**Background**

A manufacturer that runs its own machining and welding cells needs a floor-mounted six-axis industrial robot arm for handling, machine tending and arc welding. Its own mechanics maintain the arms, and it pays for every repair and stoppage. It wants a middle-priced machine. About 400 a year will be built.

The maker is a machine builder with general machining, sheet-metal, painting and assembly shops. It has regular suppliers of castings, forgings, mouldings, gears, heat treatment and drive components.

**Goals**

- Payload 6 kg; reach 1433 mm from the first axis to the wrist centre.
- First three axes at least 150°/s, forearm roll and wrist bend 300°/s, tool rotation 500°/s.
- First axis at least ±150°, wrist bend at least ±115°.
- Repeatability ±0.1 mm.
- Tool and workpiece may load forearm roll and wrist bend with 10 N m each, and tool rotation with 5 N m.
- A full-speed run into an end stop of the first three axes must cost only cheap, quickly changed parts.
- No axis may drop when power fails. With the drives off, a trapped person can be freed one axis at a time.
- Axis positions survive two years without mains power. Mechanics can set zero again without measuring equipment.

**Constraints**

- Tool interface ISO 9409-1-40-4-M6.
- Existing plinths have four M16 anchors on a 280 mm square.
- The fixed base, without mating plugs, reaches at most 350 mm behind the first axis.
- Mass at most 170 kg; the arm is placed by overhead crane.
- The existing control cabinet supplies 200 V to motors totalling 3.55 kW.
- Protection IP54 against grinding dust and splashed coolant.
- Two-shift duty; routine service with the arm on its plinth.

The designer's answer:

**What the stretched arm asks of the shoulder**

I start with the arm straight out, because that pose sizes the shoulder. I put J2 170 mm ahead of J1, make the upper arm 560 mm long, and set the forearm's axis 180 mm off J3 with 680 mm to the wrist centre. The reach is 170 + 560 + √(180² + 680²) = 1433 mm.

A 10 N m load on the wrist bend puts the 6 kg about 170 mm beyond the wrist centre. At J2 the payload alone gives 6 × 9.81 × 1.43 = 84 N m. With estimated link masses of 30, 14, 8.6 and 2.3 kg, the total comes to about 350 N m. A 1.2 kW motor of 4 N m through 121 to 1 gives 484 N m before losses. I rate the joint at 387 N m and 1,029 N m peak. Gravity therefore takes nine tenths of the rating. A balancer would relieve the joint, but it adds a wearing part and blocks space behind the arm, so I leave it out.

The same estimate gives about 120 N m at J3, against 167 N m from a 750 W motor and a 105 to 1 reducer.

For J1 to J3 I choose cycloidal reducers with built-in angular-contact bearings. Planetary gearheads cost less, but each joint would then need its own main bearing, and their backlash is multiplied by more than a metre of arm. The built-in bearings also let the upper arm hang on one side of the turret, with the J2 motor on the other. A yoke would need a second bearing and a wider turret. Six M12 screws on an 84 mm circle hold the arm. At about 70 kN preload each, friction carries 6 × 70,000 × 0.15 × 0.042 = 2.6 kN m, well above the peak.

**Thirteen cables through the waist**

Twelve motor cables and an earth lead have to pass J1. A motor on the J1 axis is simplest, but then the cables wrap round the outside through 330°. I move the motor 99 mm aside and use a hollow reducer. A 30-tooth pinion drives a 102-tooth wheel, and with the reducer's 32.54 the ratio is 110.6. At 4,500 rpm that allows 244°/s, so 175°/s is comfortable.

The cables pass through an acetal liner of 34 mm bore and fill about 41 % of it. They twist over 580 mm: 165° / 0.58 m = 284° a metre, against a cable rating of 360. At J2 and J3, hollow reducers would mean larger units, so the loom loops behind the arm in two conduits and runs inside the upper arm between them.

**Three axes in a slim forearm**

J4 needs a hole for the four wrist cables, so it gets a hollow 50 to 1 strain-wave unit. A 200 W motor below it drives through a 40 to 60 belt.

The J5 and J6 motors could sit behind the elbow and drive through concentric shafts, but those shafts would run the length of the forearm and couple three axes. I put two 100 W motors in the forearm, 521 and 440 mm along it. They cost J3 only 0.65 × 9.81 × (0.521 + 0.440) = 6 N m. One belt drives the J5 unit directly. The other drives a cross shaft and a mitre pair to the J6 unit. J6's motor also turns when J5 moves, and the controller has to correct for that.

Rated torques are 33, 15 and 11 N m at J4, J5 and J6. The tool asks for 10, 10 and 5, and the wrist's own weight adds about 1 N m at J5.

**Running into the stops**

At 175°/s the stretched arm, estimated at 52 kg m², carries ½ × 52 × 3.05² = 242 J. Rotor and gears bring it to about 310 J.

J2 and J3 have cast lugs with polyurethane pads on both flanks. J1 has less room. Contact at 165.5° leaves 14.5° on each side, which at 188 mm radius is 47 mm. Half the turret's 22 mm dog and a 30 mm pad leave about 7 mm for each half of the lug, as they lie at 14.5° to it. A cast lug that thin would belong to the base, and breaking it would scrap the base.

So the lug is a separate block of soft S355 with a waist of 11 × 30 mm, let into a pocket and held by two M8 screws. In a crash it bends and limits the force. At 400 MPa its plastic moment is 30 × 11² / 4 × 400 = 363 N m, or about 9 kN on the 41 mm lever. The drive's peak of 1,060 N m gives 5.6 kN at the pad and 231 N m in the waist, below the 313 N m at which the waist yields right through at 345 MPa, the minimum for S355 of this thickness. As it bends, the steel hardens and the lever shortens, so I estimate 16 to 21 kN in a full-speed crash, which still has to be tested. The bent block and its pads are then replaced.

**Castings for 400 a year**

The housings combine bearing seats, cable rooms and stops. Sand casting suits them: 400 sets do not repay die-casting tools, and weldments would need jigs and stress relief. The castings get 1.5° basic draft and 3 mm of stock on machined faces.

Base, turret and upper arm are ductile iron, more than twice as stiff as aluminium in the same section. From the elbow outward the castings are A356, because weight there loads J2 and J3. Base, upper arm and elbow have mostly 7 mm walls, the motor and forearm covers 4 mm.

The spur gears are 16MnCr5, hobbed, case-hardened, and ground on their seats. Round links and shafts are turned. Brackets, lids and motor plates are laser-cut. Gaskets are die-cut from nitrile rubber. Motors, reducers, belts, small pulleys, mitre gears, bearings, seals and connectors are bought.

**Assembly and service**

The J1 reducer and centre gear go into the turret, which is lowered into the base and screwed from below. The J1 motor, the J2 drive and the upper arm follow. The elbow is built on the bench, then come the neck, the fork and the wrist. Cables are drawn through each link before its covers close.

The three belt motors slide 6 mm to slacken and 2 mm to tighten. A hatch shows the J4 belt, but changing it means parting the four wrist cables at their plugs. A 5 mm pin zeroes J1 to J3, and a 4 mm key zeroes J4 to J6.

**Against the brief**

- Payload: not yet shown. Holding at full reach takes about 350 of J2's 387 N m on estimated link masses, so the links must be weighed and the sum redone before release. Long fast cycles there must be slowed, as J2 has only a tenth in hand; whether the buyer's work allows that is still to be asked. J2's mean torque and the reducers' life must be worked out for those cycles; two-shift duty is to be tested.
- Reach: met, 1433 mm.
- Speeds: met, 175, 175, 185, 330, 360 and 600°/s against 150 for the first three, 300, 300 and 500. The motors' top speeds allow 244, 223, 286, 480, 576 and 720.
- Travel: met, ±165° at J1 for ±150°, and ±130° at J5 for ±115°.
- Repeatability: to be tested.
- Tool moments: met by the rated torques above.
- End stops: to be tested. Before that, the crash forces on the cast lugs of J2 and J3 must be worked out, as a broken lug would scrap the upper arm. J1's well is open above and needs wiping out at service. The wrist axes have software limits only.
- Power failure: every motor has a brake; its hold at full reach is to be tested.
- Rescue: open, as it needs a brake release box that isn't in the model yet. One is to come with each arm and hang charged beside it. The button on the base releases the one chosen axis only as long as the cabinet's 24 V brake supply is live, and a power failure or a pressed stop button cuts that. The cabinet is then switched off at its main switch, its plug is drawn from the arm's power socket, and the box is plugged in there, where each brake has its own two pins. A switch on the box chooses one axis, whose brake stays open only while a button is held. The brake supply is fused for 3 A with all six brakes open, so the box's 24 V battery of 2.5 Ah holds one open for at least 2.5 / 3 = 0.83 h, or 50 minutes. J2 and J3 sink under their load when released, so the arm must be propped or slung first. The first box is to be tried on every axis before any arm is delivered, and the charge is checked at each service.
- Position memory: met by calculation, 8.5 Ah / 0.3 mA = 28,000 h, or 3.2 years.
- Zeroing: met, with pin and key.
- Tool interface and anchors: met, four M6 on a 40 mm circle, and four 18 mm holes for M16 on a 280 mm square.
- Rear reach: met, 316 mm to the socket faces, of 350.
- Mass: met, under 170 kg. The rated mass is 145 kg; my link estimates add up to 152 kg, so the first arm is to be weighed.
- Crane: three M12 eyebolts, with J3 folded; the balance is to be tested.
- Supply: met, 2 × 1.2 + 0.75 + 0.2 + 2 × 0.1 = 3.55 kW at 200 V.
- IP54: to be tested.
- Service on the plinth: met for belts, grease and battery. The J4 cables are the tightest point: 180° over about 520 mm is 346° a metre, close to their 360, so their free length is to be measured on the first arm and their life at full roll proven before release.
- Middle price: not costed.

design.py (build123d, millimetres) builds the pieces and their assembly, and ends with product, the parts list, where each made piece names the folder of its shop programs. Its other words: bodies: what moves as one, the first standing still; joins: how the copies of a body hold; joints: a tree, each at 0 in the pose drawn; couples: gears, screws, belts and cables; cables: drawn only; order: each copy with the way it comes from, and how far; show: about six seconds of the product at work; stands: false if it is held, hung or bolted down; mounted: what a wall, door or bench holds; yearly: how many are made in a year; spec: the ratings, loads, sizes and flows of such a product; drives: what moves each axis; tools: tool points with their payload. Part 1 of 5:

FILE: design.py
"""Six-axis industrial arm: 6 kg payload, 1433 mm reach, 145 kg."""

import functools
import math
from typing import NamedTuple

from build123d import *


# ---------------------------------------------------------------- axes and pose
SHOULDER_X, SHOULDER_Z = 170, 330  # J2 from J1 and from the floor
ARM_LENGTH = 560  # J2 to J3
ELBOW_OFFSET = 180  # J3 to the forearm's axis
FOREARM_LENGTH = 680  # along that axis to the wrist centre
FLANGE_X = 100  # wrist centre to the tool face
ARM_LEAN, FOREARM_PITCH = 27.5, 13  # back from upright, up from level

ARM = Pos(SHOULDER_X, 0, SHOULDER_Z) * Rot(0, -ARM_LEAN, 0)
ELBOW = ARM * Pos(0, 0, ARM_LENGTH) * Rot(0, ARM_LEAN - FOREARM_PITCH, 0)
FOREARM = ELBOW * Pos(0, 0, ELBOW_OFFSET)
WRIST = FOREARM * Pos(FOREARM_LENGTH, 0, 0)

# ---------------------------------------------------------------- shop sizes
STOCK = 3  # on the machined faces of castings
DRAFT, POCKET_DRAFT = 1.5, 2
LEAD_IN = 0.5  # chamfer at the mouth of a seat
EDGE_BREAK = 0.3  # on the open edges of the castings' milled faces
BLEND, SMALL_BLEND = 6, 3  # inside corners of castings
PRESS, SMALL_PRESS = 0.02, 0.01  # interference of a bearing's pressed ring: m5 or N7, and k5; the other rings slide in H7 or on h6
GASKET, GASKET_GAP = 1, 0.8  # free and squeezed
PITCH = {3: 0.5, 4: 0.7, 5: 0.8, 6: 1, 8: 1.25, 10: 1.5, 12: 1.75}
TAP_DRILL = {3: 2.5, 4: 3.3, 5: 4.2, 6: 5, 8: 6.8, 10: 8.5, 12: 10.2}
CLEAR = {3: 3.4, 4: 4.5, 5: 5.5, 6: 6.6, 8: 9, 10: 11, 12: 13.5}
DRILL_POINT, JIG_POINT = 140, 118  # on the machining centre and on the drill press
ON = (Align.CENTER, Align.CENTER, Align.MIN)
UNDER = (Align.CENTER, Align.CENTER, Align.MAX)
FLIP = Rot(180, 0, 0)
WAYS = {"+X": (1, 0, 0), "-X": (-1, 0, 0), "+Y": (0, 1, 0), "-Y": (0, -1, 0), "+Z": (0, 0, 1), "-Z": (0, 0, -1)}


def facing(way, x=0, y=0, z=0):
    """The plane through x, y, z that looks that way. Its own x is the piece's X, or Y where it looks along X."""
    return Plane(origin=(x, y, z), x_dir=(0, 1, 0) if "X" in way else (1, 0, 0), z_dir=WAYS[way])


def polar(radius, angle, about=(0, 0)):
    return about[0] + radius * math.cos(math.radians(angle)), about[1] + radius * math.sin(math.radians(angle))


def outward(plane, radius, angle):
    """The plane that looks away from a plane's normal, at that radius and angle."""
    return Plane(plane.location * Rot(0, 0, angle) * facing("+X", radius).location)


def ring(circle, count, start=0):
    return [polar(circle / 2, start + k * 360 / count) for k in range(count)]


def corners(x, y, about=(0, 0)):
    return [(about[0] + i * x, about[1] + j * y) for i, j in ((1, 1), (-1, 1), (-1, -1), (1, -1))]


def rise(run, angle):
    return run * math.tan(math.radians(angle))


class Holes(NamedTuple):
    """A set of like holes that enter a plane. kind: "drilled", "tapped" or "reamed". sink: diameter and depth of a counterbore."""
    plane: Plane
    points: list
    d: float
    depth: float
    kind: str = "drilled"
    through: bool = False
    sink: tuple = None
    pitch: float = None
    point: float = DRILL_POINT

    @property
    def lead(self):
        return self.pitch or PITCH[self.d]

    @property
    def drill(self):
        if self.kind == "tapped":
            return self.d - self.pitch if self.pitch else TAP_DRILL[self.d]
        return self.d - 0.2 if self.kind == "reamed" else self.d

    @property
    def drill_depth(self):
        if self.through or self.kind == "drilled":
            return self.depth
        return self.depth + (3 * self.lead if self.kind == "tapped" else 0.5 if self.point == JIG_POINT else 1.5)

    def places(self, lift=0):
        """Where a screw's head bears in each hole."""
        return [self.plane.location * Pos(x, y, lift - (self.sink[1] if self.sink else 0)) for x, y in self.points]

    def exits(self):
        """The same for screws that go in from the far end."""
        return [self.plane.location * Pos(x, y, -self.depth) * FLIP for x, y in self.points]


class Seat(NamedTuple):
    """A stepped bore that enters a plane: (diameter, depth) from the widest step to the narrowest."""
    plane: Plane
    steps: list


class Stop(NamedTuple):
    """The end stops of a joint: a lug on one link carries a pad on each flank, and cast shoulders of the other link meet the pads square on."""
    plane: Plane  # across the joint, through the middle of the pads; the lug is drawn along its normal
    middle: float  # angle of the lug
    spread: float  # from there to the radius at which a shoulder is stopped
    radius: float  # to the middle of a pad
    reach: tuple  # of the lug along that radius: from, to
    pad: tuple  # length along the radius, width along the joint, thickness
    aside: float = 0  # of the shoulder's face from its radius
    draft: float = DRAFT
    stagger: float = 0  # of each pad's screw from its middle, so that the two pass each other in a thin lug

    def flank(self, way, radius, grow=0):
        return Rot(0, 0, self.middle + way * self.spread) * Pos(radius, way * (grow - self.aside - self.pad[2]))

    @property
    def taps(self):
        return [Holes(Plane(self.plane.location * self.flank(way, self.radius) * Rot(way * (self.draft - 90), 0, 0)), [(0, self.stagger)], 5, 7.5, "tapped") for way in (1, -1)]

    def plan(self, grow=0):
        return [self.flank(way, radius, grow).position for way in (1, -1) for radius in self.reach[::-way]]

    def lug(self, below, above):
        """From that far below the middle of the pads to that far above it."""
        return self.plane.offset(-below) * drafted(outline(self.plan(rise(below, self.draft)), SMALL_BLEND), below + above, self.draft)


def turned(profile):
    """The half section (radius, z) of a round piece, to be revolved about Z. A third number is a chamfer on that corner."""
    points = []
    for before, corner, after in zip(profile[-1:] + profile[:-1], profile, profile[1:] + profile[:1]):
        here = Vector(corner[:2])
        points += [here + (Vector(other[:2]) - here).normalized() * corner[2] for other in (before, after)] if len(corner) > 2 else [here]
    return Face(Wire.make_polygon([(p.X, 0, p.Y) for p in points]))


def drill(*sets):
    """Cuts sets of holes in the part being built. A blind hole ends in the drill's point."""
    for holes in sets:
        r, core, deep = holes.d / 2, holes.drill / 2, holes.drill_depth
        top, sunk = (holes.sink[0] / 2, holes.sink[1]) if holes.sink else (r, 0)
        wall = [(top, 0), (top, -sunk), (r, -sunk)] if holes.sink else [(r, 0)]
        if holes.through:
            foot = [(r, -deep), (0, -deep)]
        else:
            foot = [(r, -holes.depth), (core, -holes.depth)] * (core < r) + [(core, -deep), (0, -deep - rise(core, 90 - holes.point / 2))]
        tool = Solid.revolve(turned([(0, 0), *wall, *foot]), 360, Axis.Z)
        add([holes.plane.location * Pos(x, y) * tool for x, y in holes.points], mode=Mode.SUBTRACT)


def bore(*seats):
    """Cuts stepped bores in the part being built, each step with its lead-in."""
    for seat in seats:
        profile, top = [(0, 0)], 0
        for d, depth in seat.steps:
            profile += [(d / 2 + LEAD_IN, -top), (d / 2, -top - LEAD_IN), (d / 2, -depth)]
            top = depth
        add(seat.plane.location * Solid.revolve(turned([*profile, (0, -top)]), 360, Axis.Z), mode=Mode.SUBTRACT)


def boss(plane, points, radius, height, draft=DRAFT, mode=Mode.ADD):
    """Round drafted bosses that stand on a plane, in the part being built."""
    add([plane.location * Pos(x, y) * Solid.make_cone(radius, radius - rise(height, draft), height) for x, y in points], mode=mode)


def blend(body, radius, select=Select.NEW):
    """Rounds the inside corners that the last feature has left in the part being built, or all of them."""
    faces = [(face, face.edges()) for face in body.faces()]

    def hollow(edge):
        normals = [face.normal_at(edge @ 0.5) for face, edges in faces if edge in edges]
        return normals[0].dot(normals[-1]) < 0.9 and body.solid().is_inside(edge @ 0.5 + (normals[0] - normals[-1]).normalized() * 0.3)

    fillet(body.edges(select).filter_by(hollow), radius)


def skim(plane, width, height=None, radius=0, at=(0, 0), up=2 * STOCK):
    """Faces the part being built down to a plane, within a circle or a rounded rectangle."""
    with BuildSketch(plane) as patch:
        with Locations(at):
            if height is None:
                Circle(width / 2)
            elif radius:
                RectangleRounded(width, height, radius)
            else:
                Rectangle(width, height)
    extrude(patch.sketch, amount=up, mode=Mode.SUBTRACT)


def pear(r0, r1, apart):
    """The outline round a circle r0 at the origin and a circle r1 that lies apart along X."""
    tilt = 90 - math.degrees(math.asin((r0 - r1) / apart))
    a, b, c, d = polar(r0, tilt), polar(r1, tilt, (apart, 0)), polar(r1, -tilt, (apart, 0)), polar(r0, -tilt)
    return Face(Wire([Edge.make_line(d, c), Edge.make_three_point_arc(c, (apart + r1, 0), b), Edge.make_line(b, a), Edge.make_three_point_arc(a, (-r0, 0), d)]))


def rounded_box(width, height, radius):
    face = Face.make_rect(width, height)
    return face.fillet_2d(radius, face.vertices())


# ---------------------------------------------------------------- bought drive units: outer sizes as in the catalogues, output screw circles as ordered
class Motor(NamedTuple):
    """An AC servo motor with brake and absolute encoder: flange on z = 0, body above it, shaft below."""
    name: str
    grams: int
    frame: float
    corner: float  # flange's corners from the axis
    flange: float
    length: float  # to the end of the brake
    cap: tuple  # diameter and length of the encoder's cap
    pilot: tuple
    circle: float
    screw: int
    shaft: tuple
    key: int  # its length; without a key the shaft has two flats
    plug: float
    outlet: tuple  # the way in which the leads leave the plugs
    oil_seal: tuple = None  # outside and width of a lip seal in the pilot
    flutes: tuple = None  # between the ribs of each side: count, pitch, width, depth

    @property
    def holes(self):
        return ring(self.circle, 4, 45)

    @property
    def waist(self):  # the body's corners stand back from the screws
        return self.circle / 2 - 0.8 * self.screw - 1

    @property
    def journal(self):
        return self.shaft[0] + 3

    @property
    def room(self):  # radius of the stator's back
        return 0.44 * self.frame

    @property
    def key_z(self):
        return 5 + self.key / 2 - self.shaft[1]

    @property
    def seal_z(self):
        return -self.pilot[1] / 2 - 0.3

    @property
    def sockets(self):  # power and brake, encoder
        aside = 0.14 * self.frame * self.outlet[2]
        return [Vector((self.frame + self.plug) / 2, way * aside, z * self.length) for way, z in ((1, 0.62), (-1, 0.9))]


class Cycloidal(NamedTuple):
    """A two-stage cycloidal reducer with its main bearings: output face on z = 0, motor side above."""
    name: str
    grams: int
    length: float
    carrier: float
    pilot: float
    case: tuple  # from, to
    flange: tuple  # diameter, from, to
    case_screws: tuple  # circle, count, thread, first angle
    output_screws: tuple  # circle, thread, angles from the middle between two cranks
    dowel: tuple  # radius, angle
    pins: int
    cranks: int
    crank_d: float
    module: float
    sun: int
    planet: int
    planet_z: tuple
    bore: tuple  # through; diameter and depth of the motor side's recess
    oil_seal: tuple  # outside and width of the lip seal between case and carrier

    @property
    def crank_r(self):
        return self.module * (self.sun + self.planet) / 2

    @property
    def crank_angles(self):
        return [k * 360 / self.cranks for k in range(self.cranks)]

    @property
    def case_points(self):
        return ring(*self.case_screws[:2], self.case_screws[3])

    @property
    def output_points(self):
        return [polar(self.output_screws[0] / 2, a + 180 / self.cranks + b) for a in self.crank_angles for b in self.output_screws[2]]

    @property
    def discs(self):  # from, to
        return round(0.36 * self.length), round(0.66 * self.length)

    @property
    def pillars(self):
        return ring(self.output_screws[0], self.cranks, 180 / self.cranks)

    @property
    def seals(self):  # diameter and z of the grooves in carrier and case
        return (self.carrier, 2), (self.pilot, (self.flange[2] + self.case[1]) / 2)

    @property
    def ratio(self):
        return 1 + self.pins * self.planet / self.sun


class StrainWave(NamedTuple):
    """A strain wave reducer with a crossed roller output bearing."""
    name: str
    grams: int
    ratio: int
    flange: tuple  # diameter, thickness
    body: float
    depth: float  # of the body, or of the pilot ring, behind the flange
    output: tuple  # diameter, height of its face
    case_screws: tuple  # circle, count, thread
    output_screws: tuple  # circle, count, thread
    shaft: tuple  # diameter and z of its end; bore
    dowel: tuple  # radius, angle
    seal: tuple  # outside and width of the lip seal on the output


class DiamondPin(NamedTuple):
    """A shouldered locating pin, whose head bears on two lands only."""
    d: float
    height: float  # of the head
    land: float
    shank: float
    length: float  # of the shank


class Belt(NamedTuple):
    """An HTD 3M belt, 9 wide, round two pulleys."""
    teeth: int
    driver: int
    driven: int

    @property
    def radii(self):
        return [n * BELT_PITCH / (2 * math.pi) for n in (self.driver, self.driven)]

    @property
    def centres(self):
        (r0, r1), apart = self.radii, self.teeth * BELT_PITCH / 2
        for _ in range(20):
            a = math.asin((r0 - r1) / apart)
            apart = (self.teeth * BELT_PITCH - r0 * (math.pi + 2 * a) - r1 * (math.pi - 2 * a)) / (2 * math.cos(a))
        return apart

    @property
    def slant(self):
        return math.asin((self.radii[0] - self.radii[1]) / self.centres)

    @property
    def phases(self):  # how far each pulley is turned, so that its grooves take the belt's teeth
        start, left = 90 - math.degrees(self.slant), (BELT_PITCH / 2 - self.centres * math.cos(self.slant)) % BELT_PITCH
        return (start + 180 / self.driver) % (360 / self.driver), (start - math.degrees(left / self.radii[1])) % (360 / self.driven)


MAIN_MOTOR = Motor("AC servo motor 130, 200 V 1.2 kW, 4 N m, 4500 rpm, 24 V brake, 17 bit absolute encoder, with oil seal and plugs", 7200, 130, 83, 12, 156, (104, 32), (110, 6), 145, 8, (22, 50), 25, 24, (0, -1, 0),
                   oil_seal=(40, 5), flutes=(3, 15, 9, 3))
J3_MOTOR = Motor("AC servo motor 80, 200 V 750 W, 2.4 N m, 5000 rpm, 24 V brake, 17 bit absolute encoder, with plugs", 3100, 80, 52, 8, 120, (68, 22), (70, 5), 90, 6, (19, 35), 20, 14, (0, 0, -1))
J4_MOTOR = Motor("AC servo motor 60, 200 V 200 W, 0.64 N m, 6000 rpm, 24 V brake, 17 bit absolute encoder, with plugs", 1300, 60, 40, 6, 96, (50, 18), (50, 3), 70, 4, (14, 30), 0, 12, (0, 0, 1))
WRIST_MOTOR = Motor("AC servo motor 40, 200 V 100 W, 0.32 N m, 6000 rpm, 24 V brake, 17 bit absolute encoder, with plugs", 650, 40, 27, 4, 82, (32, 14), (30, 2.5), 46, 4, (8, 25), 0, 9, (0, 1, 0))

J1_REDUCER = Cycloidal("cycloidal reducer, hollow, size 50C, 32.54 to 1, 490 N m, with output oil seal", 13500, 60, 158, 182, (6, 60), (226, 30, 52), (208, 8, 10, 32.5), (120, 10, (-20, 0, 20)), (70, 25), 52, 3, 22, 1.25, 61, 37, (61, 69), (56, 72, 12), (170, 4))
J2_REDUCER = Cycloidal("cycloidal reducer, size 40E, 121 to 1, 412 N m, with output oil seal", 9300, 76, 136, 160, (10, 64), (190, 22, 46), (175, 16, 8, 11.25), (84, 12, (-35, 0, 35)), (58, 72.5), 40, 2, 20, 1, 18, 54, (2, 10), (23, 38, 22), (148, 4))
J3_REDUCER = Cycloidal("cycloidal reducer, size 20E, 105 to 1, 167 N m, with output oil seal", 4700, 65, 104, 124, (6, 54), (145, 18, 38), (134.5, 16, 6, 11.25), (66, 10, (-35, 0, 35)), (45, 72.5), 40, 2, 14, 1, 15, 39, (2, 9), (19, 33, 21), (116, 4))

J4_UNIT = StrainWave("strain wave reducer, sealed hollow shaft unit size 25 with crossed roller bearing, 50 to 1, 39 N m", 2050, 50, (115, 9), 90, 27.5, (76, 21), (102, 12, 4), (57, 12, 4), (35, -33.5, 29), (28.5, 15), (86, 4))
J4_INPUT_END = (42, 35.5, 6, 3)  # diameter, screw circle, count, thread
WRIST_UNIT = StrainWave("strain wave reducer, sealed flat unit 17 with input shaft, 50 to 1, 16 N m, IP67", 580, 50, (79, 6), 63, 2.5, (44, 27), (71, 6, 4), (27, 6, 5), (8, -21, 0), (16.5, 90), (56, 4))
WRIST_UNIT_PILOT, WRIST_UNIT_FLATS = 48, 72

BELT_PITCH, BELT_WIDTH, BELT_BACK, BELT_LAND = 3, 9, 0.8, 0.38  # HTD 3M
BELT_TOOTH = [(0.45, 1.12), (1, 0)]  # half a tooth: along the belt, depth
PULLEY_HUB, PULLEY_FACE, PULLEY_FLANGE, PULLEY_GROOVE = 7.5, 10.3, 1.2, 1.28
PULLEY_MIDDLE = PULLEY_HUB + PULLEY_FLANGE + PULLEY_FACE / 2
J4_BELT, J5_BELT, J6_BELT = Belt(95, 40, 60), Belt(133, 24, 30), Belt(184, 24, 24)
HTD_GROOVE = (0.91, 15, 0.3)  # of a 3M pulley: root radius, flank angle, tip radius
FLAT = 0.5  # depth of the flats under set screws
KEY, KEY_DEPTH, KEY_PLAY = 6, 3.5, 0.3  # DIN 6885 A
CORD, GROOVE_DEPTH, GROOVE_WIDTH = 2, 1.5, 2.65  # O-rings
RING_LEAD_IN = (2.5, 30)  # length and angle of the chamfer under the base's web, which closes the guard tube's O-ring

# ---------------------------------------------------------------- base and connector box
FOOT_SIDE, FOOT_RADIUS, FOOT_TOP, FOOT_RELIEF = 336, 28, 20, 4  # the plate stands on four pads
FOOT_PAD_R, ANCHOR_PITCH = 26, 280
DRUM_R, DRUM_TOP, DRUM_WALL = 172, 186, 7
FLOOR_LOW, FLOOR_HIGH = 90, 100  # the web that carries the J1 reducer
FLOOR_RIBS, FLOOR_RIB, FLOOR_RIB_LOW = 6, 8, 62
J1_OUTPUT_Z, J1_SPIGOT, J1_SCREW_Z = 100, 4, 84
BOX_WIDTH, BOX_LOW, BOX_HIGH, BOX_RADIUS, BOX_WALL = 240, 5, 171, 22, 7
NECK_END_X, BOX_LENGTH, PLATE = -214, 61, 10
BOX_HEIGHT, BOX_Z = BOX_HIGH - BOX_LOW, (BOX_HIGH + BOX_LOW) / 2
BOX_SCREWS = corners(103, 66)
PLATE_SCREWS = corners(45, 73) + [(110, 0), (-110, 0)]
BOX_BOSS_R, PLATE_BOSS_R = 13, 8
LOOM_WINDOW, LOOM_WINDOW_Z = (86, 36, 6), 55  # through the drum, under the web: the cut-out of connector size 16B
LOOM_FRAME, LOOM_FRAME_THICK, SCREWS_16B = (120, 58, 6), 17, (51.5, 16)
WINDOW_X, EARTH_AT, EARTH_BOSS_R = (-176, -156), (40, 94), 8  # the collar round the window; y and z of the earth screw above it
NECK_GROWTH, OUTER_EARTH_X = 2.5, -185  # the neck at its parting is this much larger than the box; the screw for a second earth conductor
OUTER_EARTH_Y, OUTER_EARTH_SEAT = 119, (14, 20, 100)  # its milled seat: length of the flat, height, diameter of its run-outs
OUTLET_ANGLE, OUTLET_Z, OUTLET_R, OUTLET_D, OUTLET_RIB = 120, 92, 66, 9, (22, 80)  # the way of the J1 grease, from under a crank out through a thick rib (width, lower edge)
POWER_D, MAIN_POWER_D, ENCODER_D, EARTH_D = 6, 9, 5, 3.6  # cables
WINDOW_LOOM = {(kind, column): (10 + 9 * column, z) for kind, z in enumerate((42, 50)) for column in (-1.5, -0.5, 0.5, 1.5)}  # y, z of the power (0) and encoder (1) cables of J3 to J6
WINDOW_MAINS = {(kind, side): (10 + y * side, z) for kind, (y, z) in enumerate(((26, 57), (21, 68))) for side in (-1, 1)}  # the same of J1 and J2
WINDOW_EARTH = (10, 60)  # of the upper arm's earth lead

# ---------------------------------------------------------------- turret
DISC_R, DISC_LOW, DISC_HIGH, ROOF = 172, 188, 204, 1.1  # both faces lean by ROOF degrees from the parting
J1_MOTOR_ANGLE, J1_MOTOR_Z = 145, 228
J1_CENTRES = 99  # pinion to centre gear
J1_MOTOR_AT = polar(J1_CENTRES, J1_MOTOR_ANGLE)
HUMP_R, HUMP_ANGLES = 168, (118, 190)
HUMP_FRONT = [(-45, -58), (70, -36), (76, 0), (70, 34)]
CASE_BOSS_R, CASE_BOSS_Z, PINION_BOSS_R = 116, 152, 33
J2_SEAT_Y, J2_MOTOR_Y = -40, 28
SHOULDER_ROWS = [(J2_SEAT_Y - STOCK, 96, 95), (0, 98, 76), (8, 96, 72), (J2_MOTOR_Y + STOCK, 70, 20)]  # y, half side, corner radius
PEDESTAL = [(48, 196), (164, 196), (168, 220), (244, 232), (240, 280), (76, 330), (66, 250)]
PEDESTAL_Y = (-37, 24)
BUTTRESS_X, BUTTRESS, BUTTRESS_WALL = (72, 140), [(10, 196), (88, 196), (84, 206), (24, 254), (10, 254)], 12  # y, z
DOG_X, DOG_WIDTH, DOG_LOW, DOG_HIGH = (160, 204), 22, 174, 230
DOG_BROW, DOG_BROW_Z = 48, 208  # above the J1 pads the dog widens into the pedestal: width, lower edge
DISC_PADS, DISC_PAD_Z = [(-74, 66, -128), (16, 48, -146)], 208  # x, width, end y
# Three M12 eyebolts lift the robot, with J1 at zero, J2 leaning 10 back and J3 folded 170 up. The front one stands on the shoulder and takes a sling 1.76 m long, the two on the disc
# slings of 1.97 m; the centre of mass then hangs 45 or more inside each pair of slings. The eyebolts are taken out for work
LIFT_PAD, LIFT_ON_DISC, LIFT_SEAT_D = (-17, 36, 166), (-122, -93), 32  # x, width, end y
LIFT_BOSS_AT, LIFT_BOSS = (224, 428), (40, 38, 44)  # x and z of the seat on the shoulder; length, width, depth

# ---------------------------------------------------------------- end stops and zero marks
# The pads take a run into a stop in compression; their screws only keep them in place. After a run at speed the pads, and at J1 the stop block, are changed.
J1_RANGE, J2_RANGE, J3_RANGE = (-165, 165), (-135, 75), (-83, 170)  # J2 counts back from upright, J3 up from square
STOP_GAP, J1_STOP_GAP, PAD_LENGTH, PAD_FLOOR = 1, 0.5, 28, 4  # the gaps are degrees past the range
J1_STOP = Stop(Plane.XY.offset(190), 180, 180 - J1_RANGE[1] - J1_STOP_GAP, 188, (165, 210), (PAD_LENGTH, 30, 30), DOG_WIDTH / 2, draft=0, stagger=4)  # on the base, met by the turret's dog
# The J1 lug is a blade of normalised, unhardened steel. In a crash its waist bends for good, which limits the load on the reducers' bearings.
# It stands free in a well of the base's neck. Its foot is let into the well's floor, where the pocket's ends take the blow and two screws the tilt.
STOP_FOOT, STOP_FOOT_X, STOP_FOOT_R, STOP_PLAY, STOP_SCREW = (30, 100, 15), -191, 11, 0.4, 38
STOP_WAIST, STOP_RELIEF, STOP_RELIEF_R = 11, 33, 8  # the waist's thickness; height and corner radius of the relief on either side of it
STOP_WELL, STOP_WELL_Z, STOP_POCKET = (38, 120, STOP_FOOT_R), 141, (STOP_FOOT[0] + STOP_PLAY, STOP_FOOT[1] + STOP_PLAY, STOP_FOOT_R)
STOP_FOOT_Z, STOP_HEAD_Z, STOP_TOP = STOP_WELL_Z - STOP_FOOT[2], STOP_WELL_Z + STOP_RELIEF - STOP_RELIEF_R, J1_STOP.plane.origin.Z + J1_STOP.pad[1] / 2
STOP_BED, STOP_BED_WIDTH = [(NECK_END_X, 138), (-211, 134), (-211, 118), (-200, 105)], 134  # the neck is solid round the well: x and z of its back
STOP_WELL_FLOOR = facing("+Z", STOP_FOOT_X, 0, STOP_WELL_Z)
BASE_STOP_TAPS = Holes(STOP_WELL_FLOOR.offset(-STOP_FOOT[2]), [(0, STOP_SCREW), (0, -STOP_SCREW)], 8, 12, "tapped")
STOP_BLOCK_HOLES = Holes(STOP_WELL_FLOOR, BASE_STOP_TAPS.points, CLEAR[8], STOP_FOOT[2], through=True)
J2_STOP = Stop(facing("+Y", y=-62), -100, 22, 114, (100, 130), (PAD_LENGTH, 34, 30))  # on the upper arm, met by two shoulders of the turret
J3_STOP = Stop(facing("+Y", 0, -67, ARM_LENGTH), 90, 29, 94, (80, 110), (PAD_LENGTH, 24, 22))  # on the upper arm, met by the two ends of a block on the elbow
J2_LUG_Y, J3_LUG_Y, SHOULDER_END_Y, J2_SHOULDER, J3_BLOCK_R = -44, -55, -78, 28, 114
J2_SHOULDERS = [(limit - J2_STOP.middle + way * (J2_STOP.spread + STOP_GAP), way) for limit, way in zip(J2_RANGE, (-1, 1))]  # angle of the face, and the side on which its metal lies
J3_BLOCK = [(-J3_STOP.middle - limit + way * (J3_STOP.spread + STOP_GAP)) % 360 for limit, way in zip(J3_RANGE, (1, -1))]
# At zero, a pin of 5 passes through a pair of reamed holes across J1, J2 (arm upright) and J3 (square), and a key of 4 drops into a pair of notches across J4, J5 and J6.
ZERO_PIN, NOTCH, NOTCH_DEPTH = 5, 4, 6
J1_ZERO_Z, J2_ZERO_R, J3_ZERO_Y, J3_ZERO_ANGLE, J6_ZERO_ANGLE = 180, 112, -73, sum(J3_BLOCK) / 2, 120
J2_ZERO_AT, EAR_R = polar(J2_ZERO_R, -J2_STOP.middle), 11


class Notch(NamedTuple):
    """A zero notch: a slot in a face, from a point in the air to the middle of its round end."""
    face: Plane
    start: tuple
    end: tuple

    @property
    def floor(self):
        return self.face.offset(-NOTCH_DEPTH)


# ---------------------------------------------------------------- upper arm: J2 at its origin, J3 above it
HUB_R, TIP_R, WAIST_SWEEP = 80, 65, 1550  # the flanks are one hollow arc from hub to hub
ARM_INNER_Y, ARM_PARTING_Y, ARM_EDGE, ARM_WALL = -82, -108, 10, 7
CROWN = [(-95, -132), (0, -154), (110, -167), (290, -170), (450, -163), (560, -147), (640, -129)]  # z, y of the outer face
J2_FACE_Y, J3_FACE_Y = -80, -67
HUB_RECESS_R, HUB_FLOOR_Y, TIP_RECESS_R, TIP_FLOOR_Y = 62, -120, 50, -106
ARM_PADS, ARM_PAD = [(136, -174), (172, -175), (412, -171), (452, -168)], (54, 14)  # z, y of their faces; width, height
ARM_ROOM = (82, 492)
ARM_WINDOWS, ENTRY_Y = [(-14, 180), (17, 380)], -78
ENTRY_WINDOW, ENTRY_PAD = (28, 38, 8), (46, 70, 10)
ARM_LUG_WALL, ARM_LUG_TO, ARM_EARTH_AT = 18, 140, (-14, -150, 192)  # the wall is thicker behind the J2 lug; face of the earth screw's boss

# ---------------------------------------------------------------- elbow: J3 at its origin, the forearm's axis above it
BARREL_R, J3_SEAT_Y, J3_MOTOR_Y, BARREL_END_Y = 77, -34, 16, 66
J3_CAST_DEPTH = 14  # of the reducer's seat as cast: its floor is left thick, so that the riser feeds the wall round it
HEAD_R, HEAD_REAR_X, HEAD_FRONT_X, ELBOW_WALL = 64, 18, 236, 7
ELBOW_ROWS = [(HEAD_REAR_X - STOCK, 108, 18, 26), (45, 86, 21, 26), (80, 62, 21, 27), (120, 72, 22, 24), (165, 91, 23, 20), (190, 105, 13, 26), (206, 113, 4, 30)]  # x; height, half spacing and radius of the two lower corners
KEEL_R = 150
ELBOW_ENTRY_X, ELBOW_ENTRY_Y = -82, 28
LID_AT, LID_SIZE, LID_Y = (98, 158), (92, 88, 10), -66
LID_WINDOW = (62, 58, 16)
LID_PLUG, LID_PLUG_HEAD, LID_PLUG_HEX, LID_NUT = (32, 1.5, 10), (42, 5), (27, 7), (41, 7)  # closes the lid's outlet for a dress pack: thread, pitch, length; then width and height of each
HATCH_AT, HATCH_SIZE, HATCH_WINDOW, HATCH_Y = (178, 134), (46, 68, 8), (28, 40, 8), 67  # over the J4 belt, on the far side
ROOF_RIB_X, ROOF_RIB, ROOF_RIB_LOW = (144, 154), 16, 13  # for the clamp of the wrist cables: from, to; width; its edge above the forearm's axis
DUCT_AT, DUCT, DUCT_Z = (44, 22), (36, 32, 8), (44, 100)  # from the J3 motor's room to the head
CAN_LENGTH, CAN_END_R, CAN_EDGE, COVER_WALL = 100, 70, 18, 4
CAN_SCREWS, CAN_SCALLOP, COVER_FOOT = ring(138, 4, 20), 7, 8
REAR_DEPTH, REAR_EDGE, REAR_BOSS_R = 34, 24, 7
REAR_SCREWS = [(39, 40), (-39, 40), (-42, -56), (42, -56)]  # from the forearm's axis

# ---------------------------------------------------------------- forearm and wrist: X along J4
NECK_X, COLLAR_X, FORK_X = 238, 276, 340
COLLAR_R, NECK_R = 56, 45
FORK_HALF, FORK_Y, FORK_DRAFT, FORK_NOSE_X = 55, 52, 3, 400
CHEEK_Y, CROTCH_R, CROTCH_WALL = 38, 102, 8
COVER_REAR_X, COVER_R, COVER_DEPTH, COVER_BEVEL = 416, 52, 28, 11  # centre of the rear arc
FORK_ROOM_R = 44
COVER_SCREW_R, COVER_BOSS_R = 44, 6
COVER_SCREWS = [(x, way * COVER_SCREW_R) for x in (481, 566, 640) for way in (1, -1)]
COVER_SCREWS += [polar(COVER_SCREW_R, a, (COVER_REAR_X, 0)) for a in (130, -130)] + [polar(COVER_SCREW_R + 1, a, (FOREARM_LENGTH, 0)) for a in (30, -30)]
FORK_SPIGOT, FORK_PLAY, FORK_WALL_X, FORK_HOLE = 3, 0.15, 355, 52
WRIST_R, WRIST_Y, NOSE_X = 41, 36, 54

# ---------------------------------------------------------------- J1 drive
J1_CHAMBER_D, J1_CHAMBER_Z = 176, 195
J1_BEARING, J1_SEAL, BEARING_FLOAT = (55, 72, 9), (45, 62, 8), 0.4
J1_MODULE, J1_PINION_TEETH, J1_WHEEL_TEETH, BACKLASH = 1.5, 30, 102, 0.08
J1_LOW_BEARING_Z, J1_HIGH_BEARING_Z = J1_OUTPUT_Z + J1_REDUCER.length - J1_REDUCER.bore[2], J1_CHAMBER_Z + 2
CENTRE_BORE, CENTRE_SHOULDER, CENTRE_WAIST, WHEEL_PRESS = 47, 60, 70, 0.06  # the wheel's fit holds 300 N m, eight times the peak
CENTRE_SUN_Z, CENTRE_WHEEL_Z = (160.5, 170), (179, 191)
PINION_HUB, PINION_TOP = 34, CENTRE_WHEEL_Z[1] + 2
PINION_Z = J1_MOTOR_Z - MAIN_MOTOR.shaft[1] - 0.5
PINION_LENGTH = J1_MOTOR_Z - MAIN_MOTOR.pilot[1] - 1 - PINION_Z
END_WASHER = (5.5, 30, 3)
TUBE_D, TUBE_BORE, TUBE_TOP, TUBE_FLANGE = J1_SEAL[0], 40, 220, (88, 5)
LINER, LINER_LOW, LINER_CAP, LINER_SPIGOT, LINER_PRESS = (39, 34), 76, (64, 5), 6, 0.1  # it turns with the turret inside the guard tube, and its cap covers the seal
LINER_SCREWS = ring(57, 3, J1_MOTOR_ANGLE + 90)  # the spigot centres the liner, and these hold it, also in the cold and with the robot hung from a ceiling
MAINS_ANGLE, MAINS_CLAMP_R, MAINS_CLAMP, MAINS_Z, MAINS_SCREW = 55, 50, (62, 14, 46), 36, 24  # clamp of the J1 and J2 cables on the deck; height of its holes
MAINS_HOLES = (5.5, 15)  # power and encoder cables, from its middle
DOWEL = DiamondPin(6, 8.5, 1.5, 4, 8)
DOWEL_PRESS, DOWEL_PLAY, DOWEL_RELIEF = 0.02, 0.02, 30  # a spigot centres each joint, so its dowel only clocks it: the shank is over size, the head under size and relieved at this angle toward and from the axis
PLUG = (10, 1, 14)  # DIN 908 M10 x 1 and its collar


def seen_from_behind(points):
    return [(x, -y) for x, y in points]


def grease_port(plane, point, depth, sunk):
    return Holes(plane, [point], PLUG[0], depth, "tapped", True, (PLUG[2] + 4, sunk), PLUG[1])


BASE_SEAT = Seat(Plane.XY.offset(J1_OUTPUT_Z + J1_SPIGOT), [(J1_REDUCER.carrier, J1_SPIGOT), (J1_REDUCER.bore[0], J1_OUTPUT_Z + J1_SPIGOT - J1_SCREW_Z)])
BASE_UNDER, BASE_UNDER_D = facing("-Z", z=J1_SCREW_Z), 148
BASE_OUTPUT_HOLES = Holes(BASE_UNDER, seen_from_behind(J1_REDUCER.output_points), CLEAR[10], J1_OUTPUT_Z - J1_SCREW_Z, through=True)
BASE_DOWEL_HOLE = Holes(Plane.XY.offset(J1_OUTPUT_Z), [polar(*J1_REDUCER.dowel)], DOWEL.shank, 9, "reamed")
BASE_TUBE_TAPS = Holes(BASE_UNDER, ring(74, 3), 5, 9, "tapped")
LOOM_FACE = facing("-X", WINDOW_X[0], 0, LOOM_WINDOW_Z)
BASE_FRAME_TAPS = Holes(LOOM_FACE, corners(*SCREWS_16B), 5, 10, "tapped")
BASE_EARTH_TAP = Holes(facing("-X", WINDOW_X[0], *EARTH_AT), [(0, 0)], 5, 10, "tapped")  # its boss is left bare of paint
BASE_DRAIN = Holes(Plane.XY.offset(FLOOR_HIGH), [(140, 0)], 10, FLOOR_HIGH - FLOOR_LOW, through=True)  # lets out what gets in under the turret's rim
BASE_ANCHOR_HOLES = Holes(Plane.XY.offset(FOOT_TOP), corners(ANCHOR_PITCH / 2, ANCHOR_PITCH / 2), 18, FOOT_TOP, through=True, sink=(34, 2))
BASE_PIN_HOLES = Holes(facing("-Z", z=FOOT_RELIEF), corners(106, 152), 10, FOOT_TOP - FOOT_RELIEF, "reamed", True)
BASE_ZERO_HOLE = Holes(facing("+X", DRUM_R, 0, J1_ZERO_Z), [(0, 0)], ZERO_PIN, 11, "reamed", True)
BASE_OUTLET_WELL = Holes(Plane.XY.offset(J1_OUTPUT_Z), [polar(OUTLET_R, OUTLET_ANGLE)], 8, J1_OUTPUT_Z - OUTLET_Z + 2)
OUTLET_FACE = outward(Plane.XY.offset(OUTLET_Z), DRUM_R, OUTLET_ANGLE)
BASE_OUTLET_WAY, BASE_OUTLET_TAP = Holes(OUTLET_FACE, [(0, 0)], OUTLET_D, DRUM_R - OUTLET_R - 1, point=JIG_POINT), Holes(OUTLET_FACE, [(0, 0)], 12, 14, "tapped")
BASE_OUTER_EARTH_TAP = Holes(facing("+Y", OUTER_EARTH_X, OUTER_EARTH_Y, BOX_Z), [(0, 0)], 6, 10, "tapped")  # its seat is left bare too
NECK_FACE = facing("-X", NECK_END_X, 0, BOX_Z)
BASE_BOX_TAPS = Holes(NECK_FACE, BOX_SCREWS, 6, 14, "tapped")

TURRET_UNDER, TURRET_TOP = facing("-Z", z=CASE_BOSS_Z), Plane.XY.offset(J1_MOTOR_Z)
J1_MOTOR_FACE = Plane(origin=(*J1_MOTOR_AT, J1_MOTOR_Z), x_dir=polar(1, J1_MOTOR_ANGLE - 90), z_dir=(0, 0, 1))
J2_SEAT_FACE, J2_MOTOR_FACE = facing("-Y", SHOULDER_X, J2_SEAT_Y, SHOULDER_Z), facing("+Y", SHOULDER_X, J2_MOTOR_Y, SHOULDER_Z)
J1_MOTOR_PAD_D, J2_MOTOR_PAD_D, J2_FACE_D = 172, 172, 196
J1_SEAL_Z, TURRET_HOLE = J1_HIGH_BEARING_Z + J1_BEARING[2] + J1_SEAL[2] + 2, 50
J2_SEAL, J3_SEAL = (35, 52, 7), (30, 47, 7)
TURRET_CASE_SEAT = Seat(TURRET_UNDER, [(J1_REDUCER.pilot, 9), (J1_CHAMBER_D, J1_CHAMBER_Z - CASE_BOSS_Z), (J1_BEARING[1], J1_HIGH_BEARING_Z + J1_BEARING[2] + BEARING_FLOAT - CASE_BOSS_Z),
                                       (J1_SEAL[1], J1_SEAL_Z - CASE_BOSS_Z), (TURRET_HOLE, J1_MOTOR_Z + 6 - CASE_BOSS_Z)])
TURRET_PINION_SEAT = Seat(J1_MOTOR_FACE, [(MAIN_MOTOR.pilot[0], 6.5), (56, 61)])
TURRET_J2_SEAT = Seat(J2_SEAT_FACE, [(J2_REDUCER.pilot, 19), (146, 37)])
TURRET_MOTOR_SEAT = Seat(J2_MOTOR_FACE, [(MAIN_MOTOR.pilot[0], 6.5), (J2_SEAL[1], 26), (45, 31)])
TURRET_CASE_TAPS = Holes(TURRET_UNDER, seen_from_behind(J1_REDUCER.case_points), 10, 20, "tapped")
TURRET_J1_MOTOR_TAPS = Holes(J1_MOTOR_FACE, MAIN_MOTOR.holes, 8, 16, "tapped")
TURRET_J2_MOTOR_TAPS = Holes(J2_MOTOR_FACE, MAIN_MOTOR.holes, 8, 16, "tapped")
TURRET_J2_TAPS = Holes(J2_SEAT_FACE, J2_REDUCER.case_points, 8, 18, "tapped")
TURRET_ZERO_HOLES = [Holes(facing("+X", DOG_X[1], 0, J1_ZERO_Z), [(0, 0)], ZERO_PIN, DOG_X[1] - DISC_R - 4, "reamed", True), Holes(J2_SEAT_FACE, [J2_ZERO_AT], ZERO_PIN, 4 - J2_SEAT_Y, "reamed", True)]
MAINS_SEAT = Plane(origin=(*polar(MAINS_CLAMP_R, MAINS_ANGLE), J1_MOTOR_Z), x_dir=polar(1, MAINS_ANGLE + 90), z_dir=(0, 0, 1))
MAINS_SEAT_RUN, MAINS_SEAT_WIDTH, LINER_SEAT_D = (30, -22), 20, LINER_CAP[0] + 2
TURRET_LINER_TAPS = Holes(TURRET_TOP, LINER_SCREWS, 3, 6.5, "tapped")
TURRET_CLAMP_TAPS = Holes(MAINS_SEAT, ring(2 * MAINS_SCREW, 2), 5, 11, "tapped")
# Each grease chamber has a port on either side of its gears, one to fill and one to let out the old grease; the second of J1 is in the base.
# J1 is filled from there, to nine tenths and with the port in its roof open, so that no pressure stands on the motor's oil seal; the same way drains it.
TURRET_PORTS = [grease_port(TURRET_TOP.offset(5), polar(66, 215), J1_MOTOR_Z + 5 - J1_CHAMBER_Z, 5), grease_port(Plane.XY.offset(SHOULDER_Z + 98), (SHOULDER_X + 15, -11), 29, 5)]
TURRET_PIN_HOLES = Holes(Plane.XY.offset(DISC_HIGH), [polar(152, a) for a in (75, 200, 320)], 8, DISC_HIGH - DISC_LOW, "reamed", True)  # for the milling fixture
DISC_PAD_FACE = Plane.XY.offset(DISC_PAD_Z)
DRESS_AT, POST_AT, FOOT_SCREW = (DISC_PADS[0][0], -96), (DISC_PADS[1][0], -98), 13
TURRET_PAD_TAPS = Holes(DISC_PAD_FACE, [(x + way * FOOT_SCREW, y) for x, y in (DRESS_AT, POST_AT, (POST_AT[0], -130)) for way in (1, -1)], 6, 10, "tapped")
DISC_PAD_SKIMS = [(width + 10, y - end + 5, 10.5, (x, (y + end - 5) / 2)) for (x, width, end), y in zip(DISC_PADS, (-64, -52))]  # width, length, corner radius, middle
TURRET_LIFT_TAPS = [Holes(DISC_PAD_FACE.offset(STOCK), [(LIFT_PAD[0], LIFT_PAD[2] - LIFT_PAD[1] / 2)], 12, DISC_PAD_Z + STOCK - DISC_LOW, "tapped", True, (LIFT_SEAT_D, STOCK)),
                    Holes(DISC_PAD_FACE, [LIFT_ON_DISC], 12, DISC_PAD_Z - DISC_LOW, "tapped", True, (LIFT_SEAT_D, 7.5)),
                    Holes(facing("+Z", LIFT_BOSS_AT[0], 0, LIFT_BOSS_AT[1] + STOCK), [(0, 0)], 12, STOCK + 22, "tapped", sink=(LIFT_SEAT_D, STOCK))]

# ---------------------------------------------------------------- brackets on the turret
SHEET, BRACKET, BEND_R = 2, 4, 4  # thickness of lids and caps, and of the brackets
DRESS_WIDTH, DRESS_FOOT, DRESS_HEIGHT, DRESS_EYE_Z, DRESS_GROMMET = 62, 34, 74, 42, (40, 48, 10)
DRESS_WALL_Y, DRESS_RADIUS = DRESS_AT[1] - 20, 12
POST_WIDTH, POST_FOOT, POST_WALL_Y, POST_Z, LOOM_Y = 44, 50, -58, 300, -14
ENTRY_PLATE, ENTRY_SCREW = (40, 64, 6), 26  # flange of a conduit fitting
CONDUIT_D, CONDUIT_BORE, FITTING = 28.5, 23, (36, 22)  # nominal width 23, which the loom fills to 49 %; the fitting's diameter and height
LOOM_R = 7.2  # the loom is one cable with a ring of eight round it, 20.4 across
ENTRY_POINTS = [(0, ENTRY_SCREW), (0, -ENTRY_SCREW)]
POST_TAPS = Holes(facing("+Z", POST_AT[0], LOOM_Y, POST_Z), ENTRY_POINTS, 4, BRACKET, "tapped", True)


# ---------------------------------------------------------------- J2 and J3 drives
class InputGear(NamedTuple):
    """The sun of a cycloidal reducer, with a sleeve for the motor's shaft: its toothed end on z = 0."""
    reducer: Cycloidal
    motor: Motor
    sleeve: float
    floor: float  # where the motor's shaft ends
    depth: float

    @property
    def teeth_to(self):
        return self.reducer.planet_z[1]

    @property
    def stem(self):
        return math.floor(self.reducer.module * (self.reducer.sun - 2.5))

    @property
    def relief(self):  # diameter and width of the groove in which the keyway runs out
        return self.motor.shaft[0] + 2 * (KEY - KEY_DEPTH + KEY_PLAY) + 1, 4


J2_OUTPUT_Y, J3_OUTPUT_Y = J2_SEAT_Y - J2_REDUCER.flange[2], J3_SEAT_Y - J3_REDUCER.flange[2]
J2_INPUT = InputGear(J2_REDUCER, MAIN_MOTOR, J2_SEAL[0], J2_MOTOR_Y - MAIN_MOTOR.shaft[1] - J2_OUTPUT_Y - 1, 34)
J3_INPUT = InputGear(J3_REDUCER, J3_MOTOR, J3_SEAL[0], J3_MOTOR_Y - J3_MOTOR.shaft[1] - J3_OUTPUT_Y - 1, 28)
SLEEVE_FLOOR = 7

HUB_FLOOR, TIP_FLOOR = facing("-Y", y=HUB_FLOOR_Y), facing("-Y", 0, TIP_FLOOR_Y, ARM_LENGTH)
HUB_FACE, TIP_FACE = facing("+Y", y=J2_FACE_Y), facing("+Y", 0, J3_FACE_Y, ARM_LENGTH)
ARM_SEATS = [Seat(face, [(unit.carrier, face.origin.Y - y), (20, face.origin.Y - y + 7)]) for face, unit, y in ((HUB_FACE, J2_REDUCER, J2_OUTPUT_Y), (TIP_FACE, J3_REDUCER, J3_OUTPUT_Y))]
ARM_HUB_HOLES = Holes(HUB_FLOOR, J2_REDUCER.output_points, CLEAR[12], J2_OUTPUT_Y - HUB_FLOOR_Y, through=True, sink=(20, 13))
ARM_TIP_HOLES = Holes(TIP_FLOOR, J3_REDUCER.output_points, CLEAR[10], J3_OUTPUT_Y - TIP_FLOOR_Y, through=True, sink=(17.5, 11))
ARM_DOWEL_HOLES = [Holes(facing("+Y", 0, y, z), [polar(*unit.dowel)], DOWEL.shank, 9, "reamed") for unit, y, z in ((J2_REDUCER, J2_OUTPUT_Y, 0), (J3_REDUCER, J3_OUTPUT_Y, ARM_LENGTH))]
ARM_PORTS = [grease_port(floor, (unit.crank_r, 0), y - floor.origin.Y, 14) for floor, unit, y in ((HUB_FLOOR, J2_REDUCER, J2_OUTPUT_Y), (TIP_FLOOR, J3_REDUCER, J3_OUTPUT_Y))]
HUB_CAP_R, TIP_CAP_R = HUB_RECESS_R - 4, TIP_RECESS_R - 4
ARM_CAP_TAPS = [Holes(floor, ring(26, 2, 90), 4, 8, "tapped") for floor in (HUB_FLOOR, TIP_FLOOR)]
ARM_PAD_TAPS = [Holes(facing("-Y", 0, y, z), ring(32, 2), 5, 6, "tapped") for z, y in ARM_PADS]
ARM_ENTRY_TAPS = [Holes(facing("+Y", x, ENTRY_Y, z), ENTRY_POINTS, 4, 7, "tapped") for x, z in ARM_WINDOWS]
TIP_AXIS = facing("-Y", 0, J3_ZERO_Y, ARM_LENGTH)

ARM_ZERO_HOLES = [Holes(facing("+Y", y=J2_LUG_Y), seen_from_behind([J2_ZERO_AT]), ZERO_PIN, 10, "reamed"), Holes(outward(TIP_AXIS, TIP_R + 2, J3_ZERO_ANGLE), [(0, 0)], ZERO_PIN, 11, "reamed", point=JIG_POINT)]
ARM_EARTH_TAP = Holes(facing("+Y", *ARM_EARTH_AT), [(0, 0)], 4, 7, "tapped")  # its boss is left bare of paint

J3_SEAT_FACE, J3_MOTOR_FACE, CAN_FACE = facing("-Y", y=J3_SEAT_Y), facing("+Y", y=J3_MOTOR_Y), facing("+Y", y=BARREL_END_Y)
J3_FACE_D = 2 * BARREL_R + 4
ELBOW_J3_SEAT = Seat(J3_SEAT_FACE, [(J3_REDUCER.pilot, 17), (112, 29)])
ELBOW_MOTOR_SEAT = Seat(J3_MOTOR_FACE, [(J3_MOTOR.pilot[0], 5.5), (J3_SEAL[1], 17), (40, 21)])
ELBOW_J3_TAPS = Holes(J3_SEAT_FACE, J3_REDUCER.case_points, 6, 12, "tapped")
ELBOW_MOTOR_TAPS = Holes(J3_MOTOR_FACE, J3_MOTOR.holes, 6, 13.5, "tapped")
ELBOW_CAN_TAPS = Holes(CAN_FACE, seen_from_behind(CAN_SCREWS), 4, 10, "tapped")
ELBOW_PORT = grease_port(facing("-Z", z=-BARREL_R - 1.5), (0, 11), 24, 4)
ELBOW_ENTRY = Plane(origin=(ELBOW_ENTRY_X, ELBOW_ENTRY_Y, 0), x_dir=(0, 0, 1), z_dir=(-1, 0, 0))
ELBOW_ENTRY_TAPS = Holes(ELBOW_ENTRY, ENTRY_POINTS, 4, 7, "tapped")
REAR_FACE = Plane(origin=(HEAD_REAR_X, 0, ELBOW_OFFSET), x_dir=(0, -1, 0), z_dir=(-1, 0, 0))
ELBOW_REAR_TAPS = Holes(REAR_FACE, REAR_SCREWS, 4, 10, "tapped")
LID_FACE, LID_SCREWS = facing("-Y", LID_AT[0], LID_Y, LID_AT[1]), corners(38, 36)
ELBOW_LID_TAPS = Holes(LID_FACE, LID_SCREWS, 4, 7, "tapped")
HATCH_FACE, HATCH_SCREWS = facing("+Y", HATCH_AT[0], HATCH_Y, HATCH_AT[1]), corners(15, 27)
ELBOW_HATCH_TAPS = Holes(HATCH_FACE, HATCH_SCREWS, 4, 7, "tapped")
ELBOW_ZERO_HOLE = Holes(outward(facing("-Y", y=J3_ZERO_Y), 104, J3_ZERO_ANGLE), [(0, 0)], ZERO_PIN, 26, "reamed", True)
ELBOW_NOTCH = Notch(facing("+X", HEAD_FRONT_X, 0, ELBOW_OFFSET), (0, HEAD_R + 6), (0, HEAD_R - 9))
WRIST_CLAMP, WRIST_CLAMP_SCREWS, WRIST_CABLE_PITCH = (28, 46, 8), [polar(29.5, a) for a in (70, 110)], 8  # grips the four wrist cables on the fork
ELBOW_CLAMP, ELBOW_CLAMP_Z, ELBOW_CLAMP_SCREW = (14, 40, 22), 34, 14  # grips them under the elbow's roof, where they run across it; its middle above the forearm's axis
ELBOW_CLAMP_TAPS = Holes(Plane(origin=(ROOF_RIB_X[0], 0, ELBOW_OFFSET + ELBOW_CLAMP_Z), x_dir=(0, -1, 0), z_dir=(-1, 0, 0)), ring(2 * ELBOW_CLAMP_SCREW, 2, 90), 4, ROOF_RIB_X[1] - ROOF_RIB_X[0], "tapped", True)
# The wrist cables part behind the rear cover. Power and encoder plugs are of two sizes, and those of J5 and J6 are keyed differently, so that each fits its own coupler only.
INLINE_D, INLINE_LENGTH, INLINE_KEYS = (13, 10), 40, {"J5": ("A", [180]), "J6": ("B", [150, 210])}  # power, encoder; code and angles of the keys
INLINE_X, INLINE_Y, INLINE_Z, INLINE_WAY = (34, 20), {"J5": 28, "J6": 14}, 112, (-0.4, 0, 1)
ELBOW_PAD_Y, ELBOW_PAD = 66, (54, 50, 10)  # for a dress pack
ELBOW_PAD_TAPS = Holes(facing("+Y", LID_AT[0], ELBOW_PAD_Y, LID_AT[1]), corners(17, 15), 6, 20, "tapped", True)  # they also hold the casting on the milling fixture
CAN_HOLES = Holes(Plane.XY.offset(COVER_FOOT + 2), ELBOW_CAN_TAPS.points, CLEAR[4], COVER_FOOT + 2, through=True, sink=(9, 2))
REAR_HOLES = Holes(Plane.XY.offset(REAR_DEPTH), REAR_SCREWS, CLEAR[4], REAR_DEPTH, through=True, sink=(8, REAR_DEPTH - 11))

# ---------------------------------------------------------------- J4 drive
# Its belt is hooked over the driver and checked through the hatch, and tightened behind the rear cover; to change it, the four wrist cables are parted at their plugs in the elbow.
J4_SEAT_X, J4_BACK_X, J4_BACK_D, J4_BACK_LENGTH = 222, 198, 118, 42  # the wall is bored out round the standoffs and the motor plate
J4_OUTPUT_X = J4_SEAT_X + J4_UNIT.output[1]
MOTOR_PLATE, J4_STANDOFF = 4, 35
SLACKEN, TIGHTEN = 6, 2  # a motor's travel from where its belt is taut; 5 lets the belt pass over the flanges
J4_MOTOR_X = J4_BACK_X - J4_STANDOFF - MOTOR_PLATE
J4_STANDOFFS = [polar(J4_UNIT.case_screws[0] / 2, a) for a in (-15, -45, -135, -165)]
J4_PULLEY_WIDTH, J4_PULLEY_RIM, J4_PULLEY_BORE = 11, (50, 2.5), 30
J4_PULLEY_R = J4_BELT.radii[1] - BELT_LAND
J4_TUBE, J4_TUBE_END, J4_TUBE_SPIGOT, J4_TUBE_FLANGE = (27, 23), 170, (31, 6), (49, 3)
ELBOW_J4_SEAT = Seat(facing("+X", HEAD_FRONT_X, 0, ELBOW_OFFSET), [(J4_UNIT.flange[0] + 2, HEAD_FRONT_X - J4_SEAT_X), (J4_UNIT.body, HEAD_FRONT_X - J4_BACK_X)])
ELBOW_J4_TAPS = Holes(facing("+X", J4_SEAT_X, 0, ELBOW_OFFSET), ring(*J4_UNIT.case_screws[:2]), 4, 12.5, "tapped")
ELBOW_STANDOFF_TAPS = Holes(ELBOW_J4_TAPS.plane, J4_STANDOFFS, 4, J4_SEAT_X - J4_BACK_X, "tapped", True)
J4_PLATE_TAPS = Holes(Plane.XY.offset(MOTOR_PLATE), [(x, y - J4_BELT.centres) for x, y in J4_MOTOR.holes], J4_MOTOR.screw, MOTOR_PLATE, "tapped", True)
J4_PULLEY_HOLES = Holes(facing("-Z"), ring(*J4_INPUT_END[1:3]), CLEAR[3], J4_PULLEY_WIDTH, through=True)

# ---------------------------------------------------------------- neck and fork
NECK_WEB_X, NECK_BORE, NECK_SKIRT, NECK_BLEND = 253, 66, 92, 6
NECK_SCREWS = [polar(39, a) for a in (40, 140, 220, 320)]
NECK_DOWEL, FLANGE_DOWEL, DOWEL_DEPTH = DiamondPin(4, 6, 1, 3, 6), (4, 18), 6.5  # the first also clocks the outputs of J4 and J5
NECK_DOWEL_AT = (39, 90)  # radius, angle
NECK_OUTPUT_HOLES = Holes(facing("-Z", z=J4_OUTPUT_X), ring(*J4_UNIT.output_screws[:2]), CLEAR[4], NECK_WEB_X - J4_OUTPUT_X, through=True)
NECK_TUBE_TAPS = Holes(NECK_OUTPUT_HOLES.plane, ring(41, 3, 90), 3, NECK_WEB_X - J4_OUTPUT_X, "tapped", True)
NECK_OUTPUT_DOWEL_HOLE = Holes(NECK_OUTPUT_HOLES.plane, seen_from_behind([polar(*J4_UNIT.dowel)]), NECK_DOWEL.shank, DOWEL_DEPTH, "reamed")
NECK_NOTCH = Notch(facing("-Z", z=NECK_X), (0, -COLLAR_R - 6), (0, 4 - COLLAR_R))
NECK_FORK_TAPS = Holes(Plane.XY.offset(FORK_X), NECK_SCREWS, 6, 12, "tapped")
NECK_DOWEL_HOLE = Holes(NECK_FORK_TAPS.plane, [polar(*NECK_DOWEL_AT)], NECK_DOWEL.shank, DOWEL_DEPTH, "reamed")
J4_TUBE_HOLES = Holes(Plane.XY.offset(NECK_WEB_X + J4_TUBE_FLANGE[1]), seen_from_behind(NECK_TUBE_TAPS.points), CLEAR[3], J4_TUBE_FLANGE[1], through=True)
FORK_FACE = facing("-X", FORK_X)
FORK_NECK_HOLES = Holes(FORK_FACE, NECK_SCREWS, CLEAR[6], FORK_WALL_X - FORK_X, through=True)
FORK_DOWEL_HOLE = Holes(FORK_FACE, seen_from_behind(NECK_DOWEL_HOLE.points), NECK_DOWEL.d, DOWEL_DEPTH, "reamed")
FORK_BACK_D = 89
CROTCH_X = FOREARM_LENGTH - round(math.sqrt(CROTCH_R ** 2 - NECK_SCREWS[0][1] ** 2))
FORK_ACCESS_TAPS = Holes(facing("+X", CROTCH_X + 4), NECK_SCREWS, 12, CROTCH_WALL + 8, "tapped", True)  # a straight driver takes the fork screws through them, and they are plugged
FORK_NOTCH = Notch(facing("+Z", FOREARM_LENGTH, 0, FORK_HALF), (0, CHEEK_Y - 4), (0, CHEEK_Y + 6))
FORK_NOSE_SEAT = Seat(FORK_FACE.offset(FORK_SPIGOT), [(FORK_HOLE, FORK_WALL_X - FORK_X + FORK_SPIGOT)])
FORK_CLAMP_TAPS = Holes(FORK_NOSE_SEAT.plane, WRIST_CLAMP_SCREWS, 3, 7.5, "tapped")

# ---------------------------------------------------------------- wrist drives: J5 on the far side, J6 on the near side
SIDES = ("+Y", "-Y")
WRIST_MOTOR_X = [FOREARM_LENGTH - belt.centres for belt in (J5_BELT, J6_BELT)]
WRIST_MOTOR_Y, WRIST_PLATE, WRIST_PLATE_SCREW = 47, (60, 86, 6), (19, 37)
SLOT_MIDDLE, HOOK_HOLE = (SLACKEN - TIGHTEN) / 2, (-24, 0, 5)  # a spring gauge pulls the plate by this hole while its screws are tightened
WRIST_PLATE_POCKET = (WRIST_PLATE[0] + SLACKEN + TIGHTEN + 2, WRIST_PLATE[1] + 3, 7)
SLEEVE_FLANGE, SLEEVE_PILOT, SLEEVE_LENGTH, SLEEVE_BORE = 64, 44, 29, 13  # the support bearing and its seal pass through the pilot's seat
SUPPORT_BEARING, SUPPORT_SEAL, CROSS_BEARING, PINION_BEARING = (30, 42, 7), (30, 42, 5), (8, 16, 5), (15, 28, 7)  # the cross bearings are the sealed kind, and keep the mitre gears' grease off the belt
SHIM = (8, 10.5, 1)
MITRE_MODULE, MITRE_TEETH, MITRE_FRONT, MITRE_BACK, MITRE_HUB, MITRE_SCREW_Z = 1, 24, 8, 22, 18, 18
# The pinion's place is set by a shim against its collar. Its bearing stands between a shoulder and a circlip, which takes the thrust of the mesh.
CROSS_SHAFT_END, PINION_COLLAR, PINION_BEARING_X, PINION_END_X, PINION_SLEEVE, PINION_SCREW_X = 73, 17.5, 25, 51, 14.9, 42
PINION_WAY, CIRCLIP, CIRCLIP_GROOVE, PORT_ANGLE = 26, (1.2, 4.8, 2.9, 5.4), (29.4, 1.3), 60  # DIN 472 28: thickness, lugs, width, gap
CIRCLIP_X = PINION_BEARING_X + PINION_BEARING[2]
CHEEK_POCKET = WRIST_UNIT.flange[1]
FORK_SIDES = [facing(way).offset(FORK_Y) for way in SIDES]
FORK_COVER_TAPS = [Holes(side, COVER_SCREWS, 4, 9.5, "tapped") for side in FORK_SIDES]
FORK_PLATE_TAPS = [Holes(facing(way, x).offset(WRIST_MOTOR_Y), corners(*WRIST_PLATE_SCREW), 4, 9, "tapped") for way, x in zip(SIDES, WRIST_MOTOR_X)]
CHEEKS = [facing(way, FOREARM_LENGTH).offset(FORK_Y) for way in SIDES]
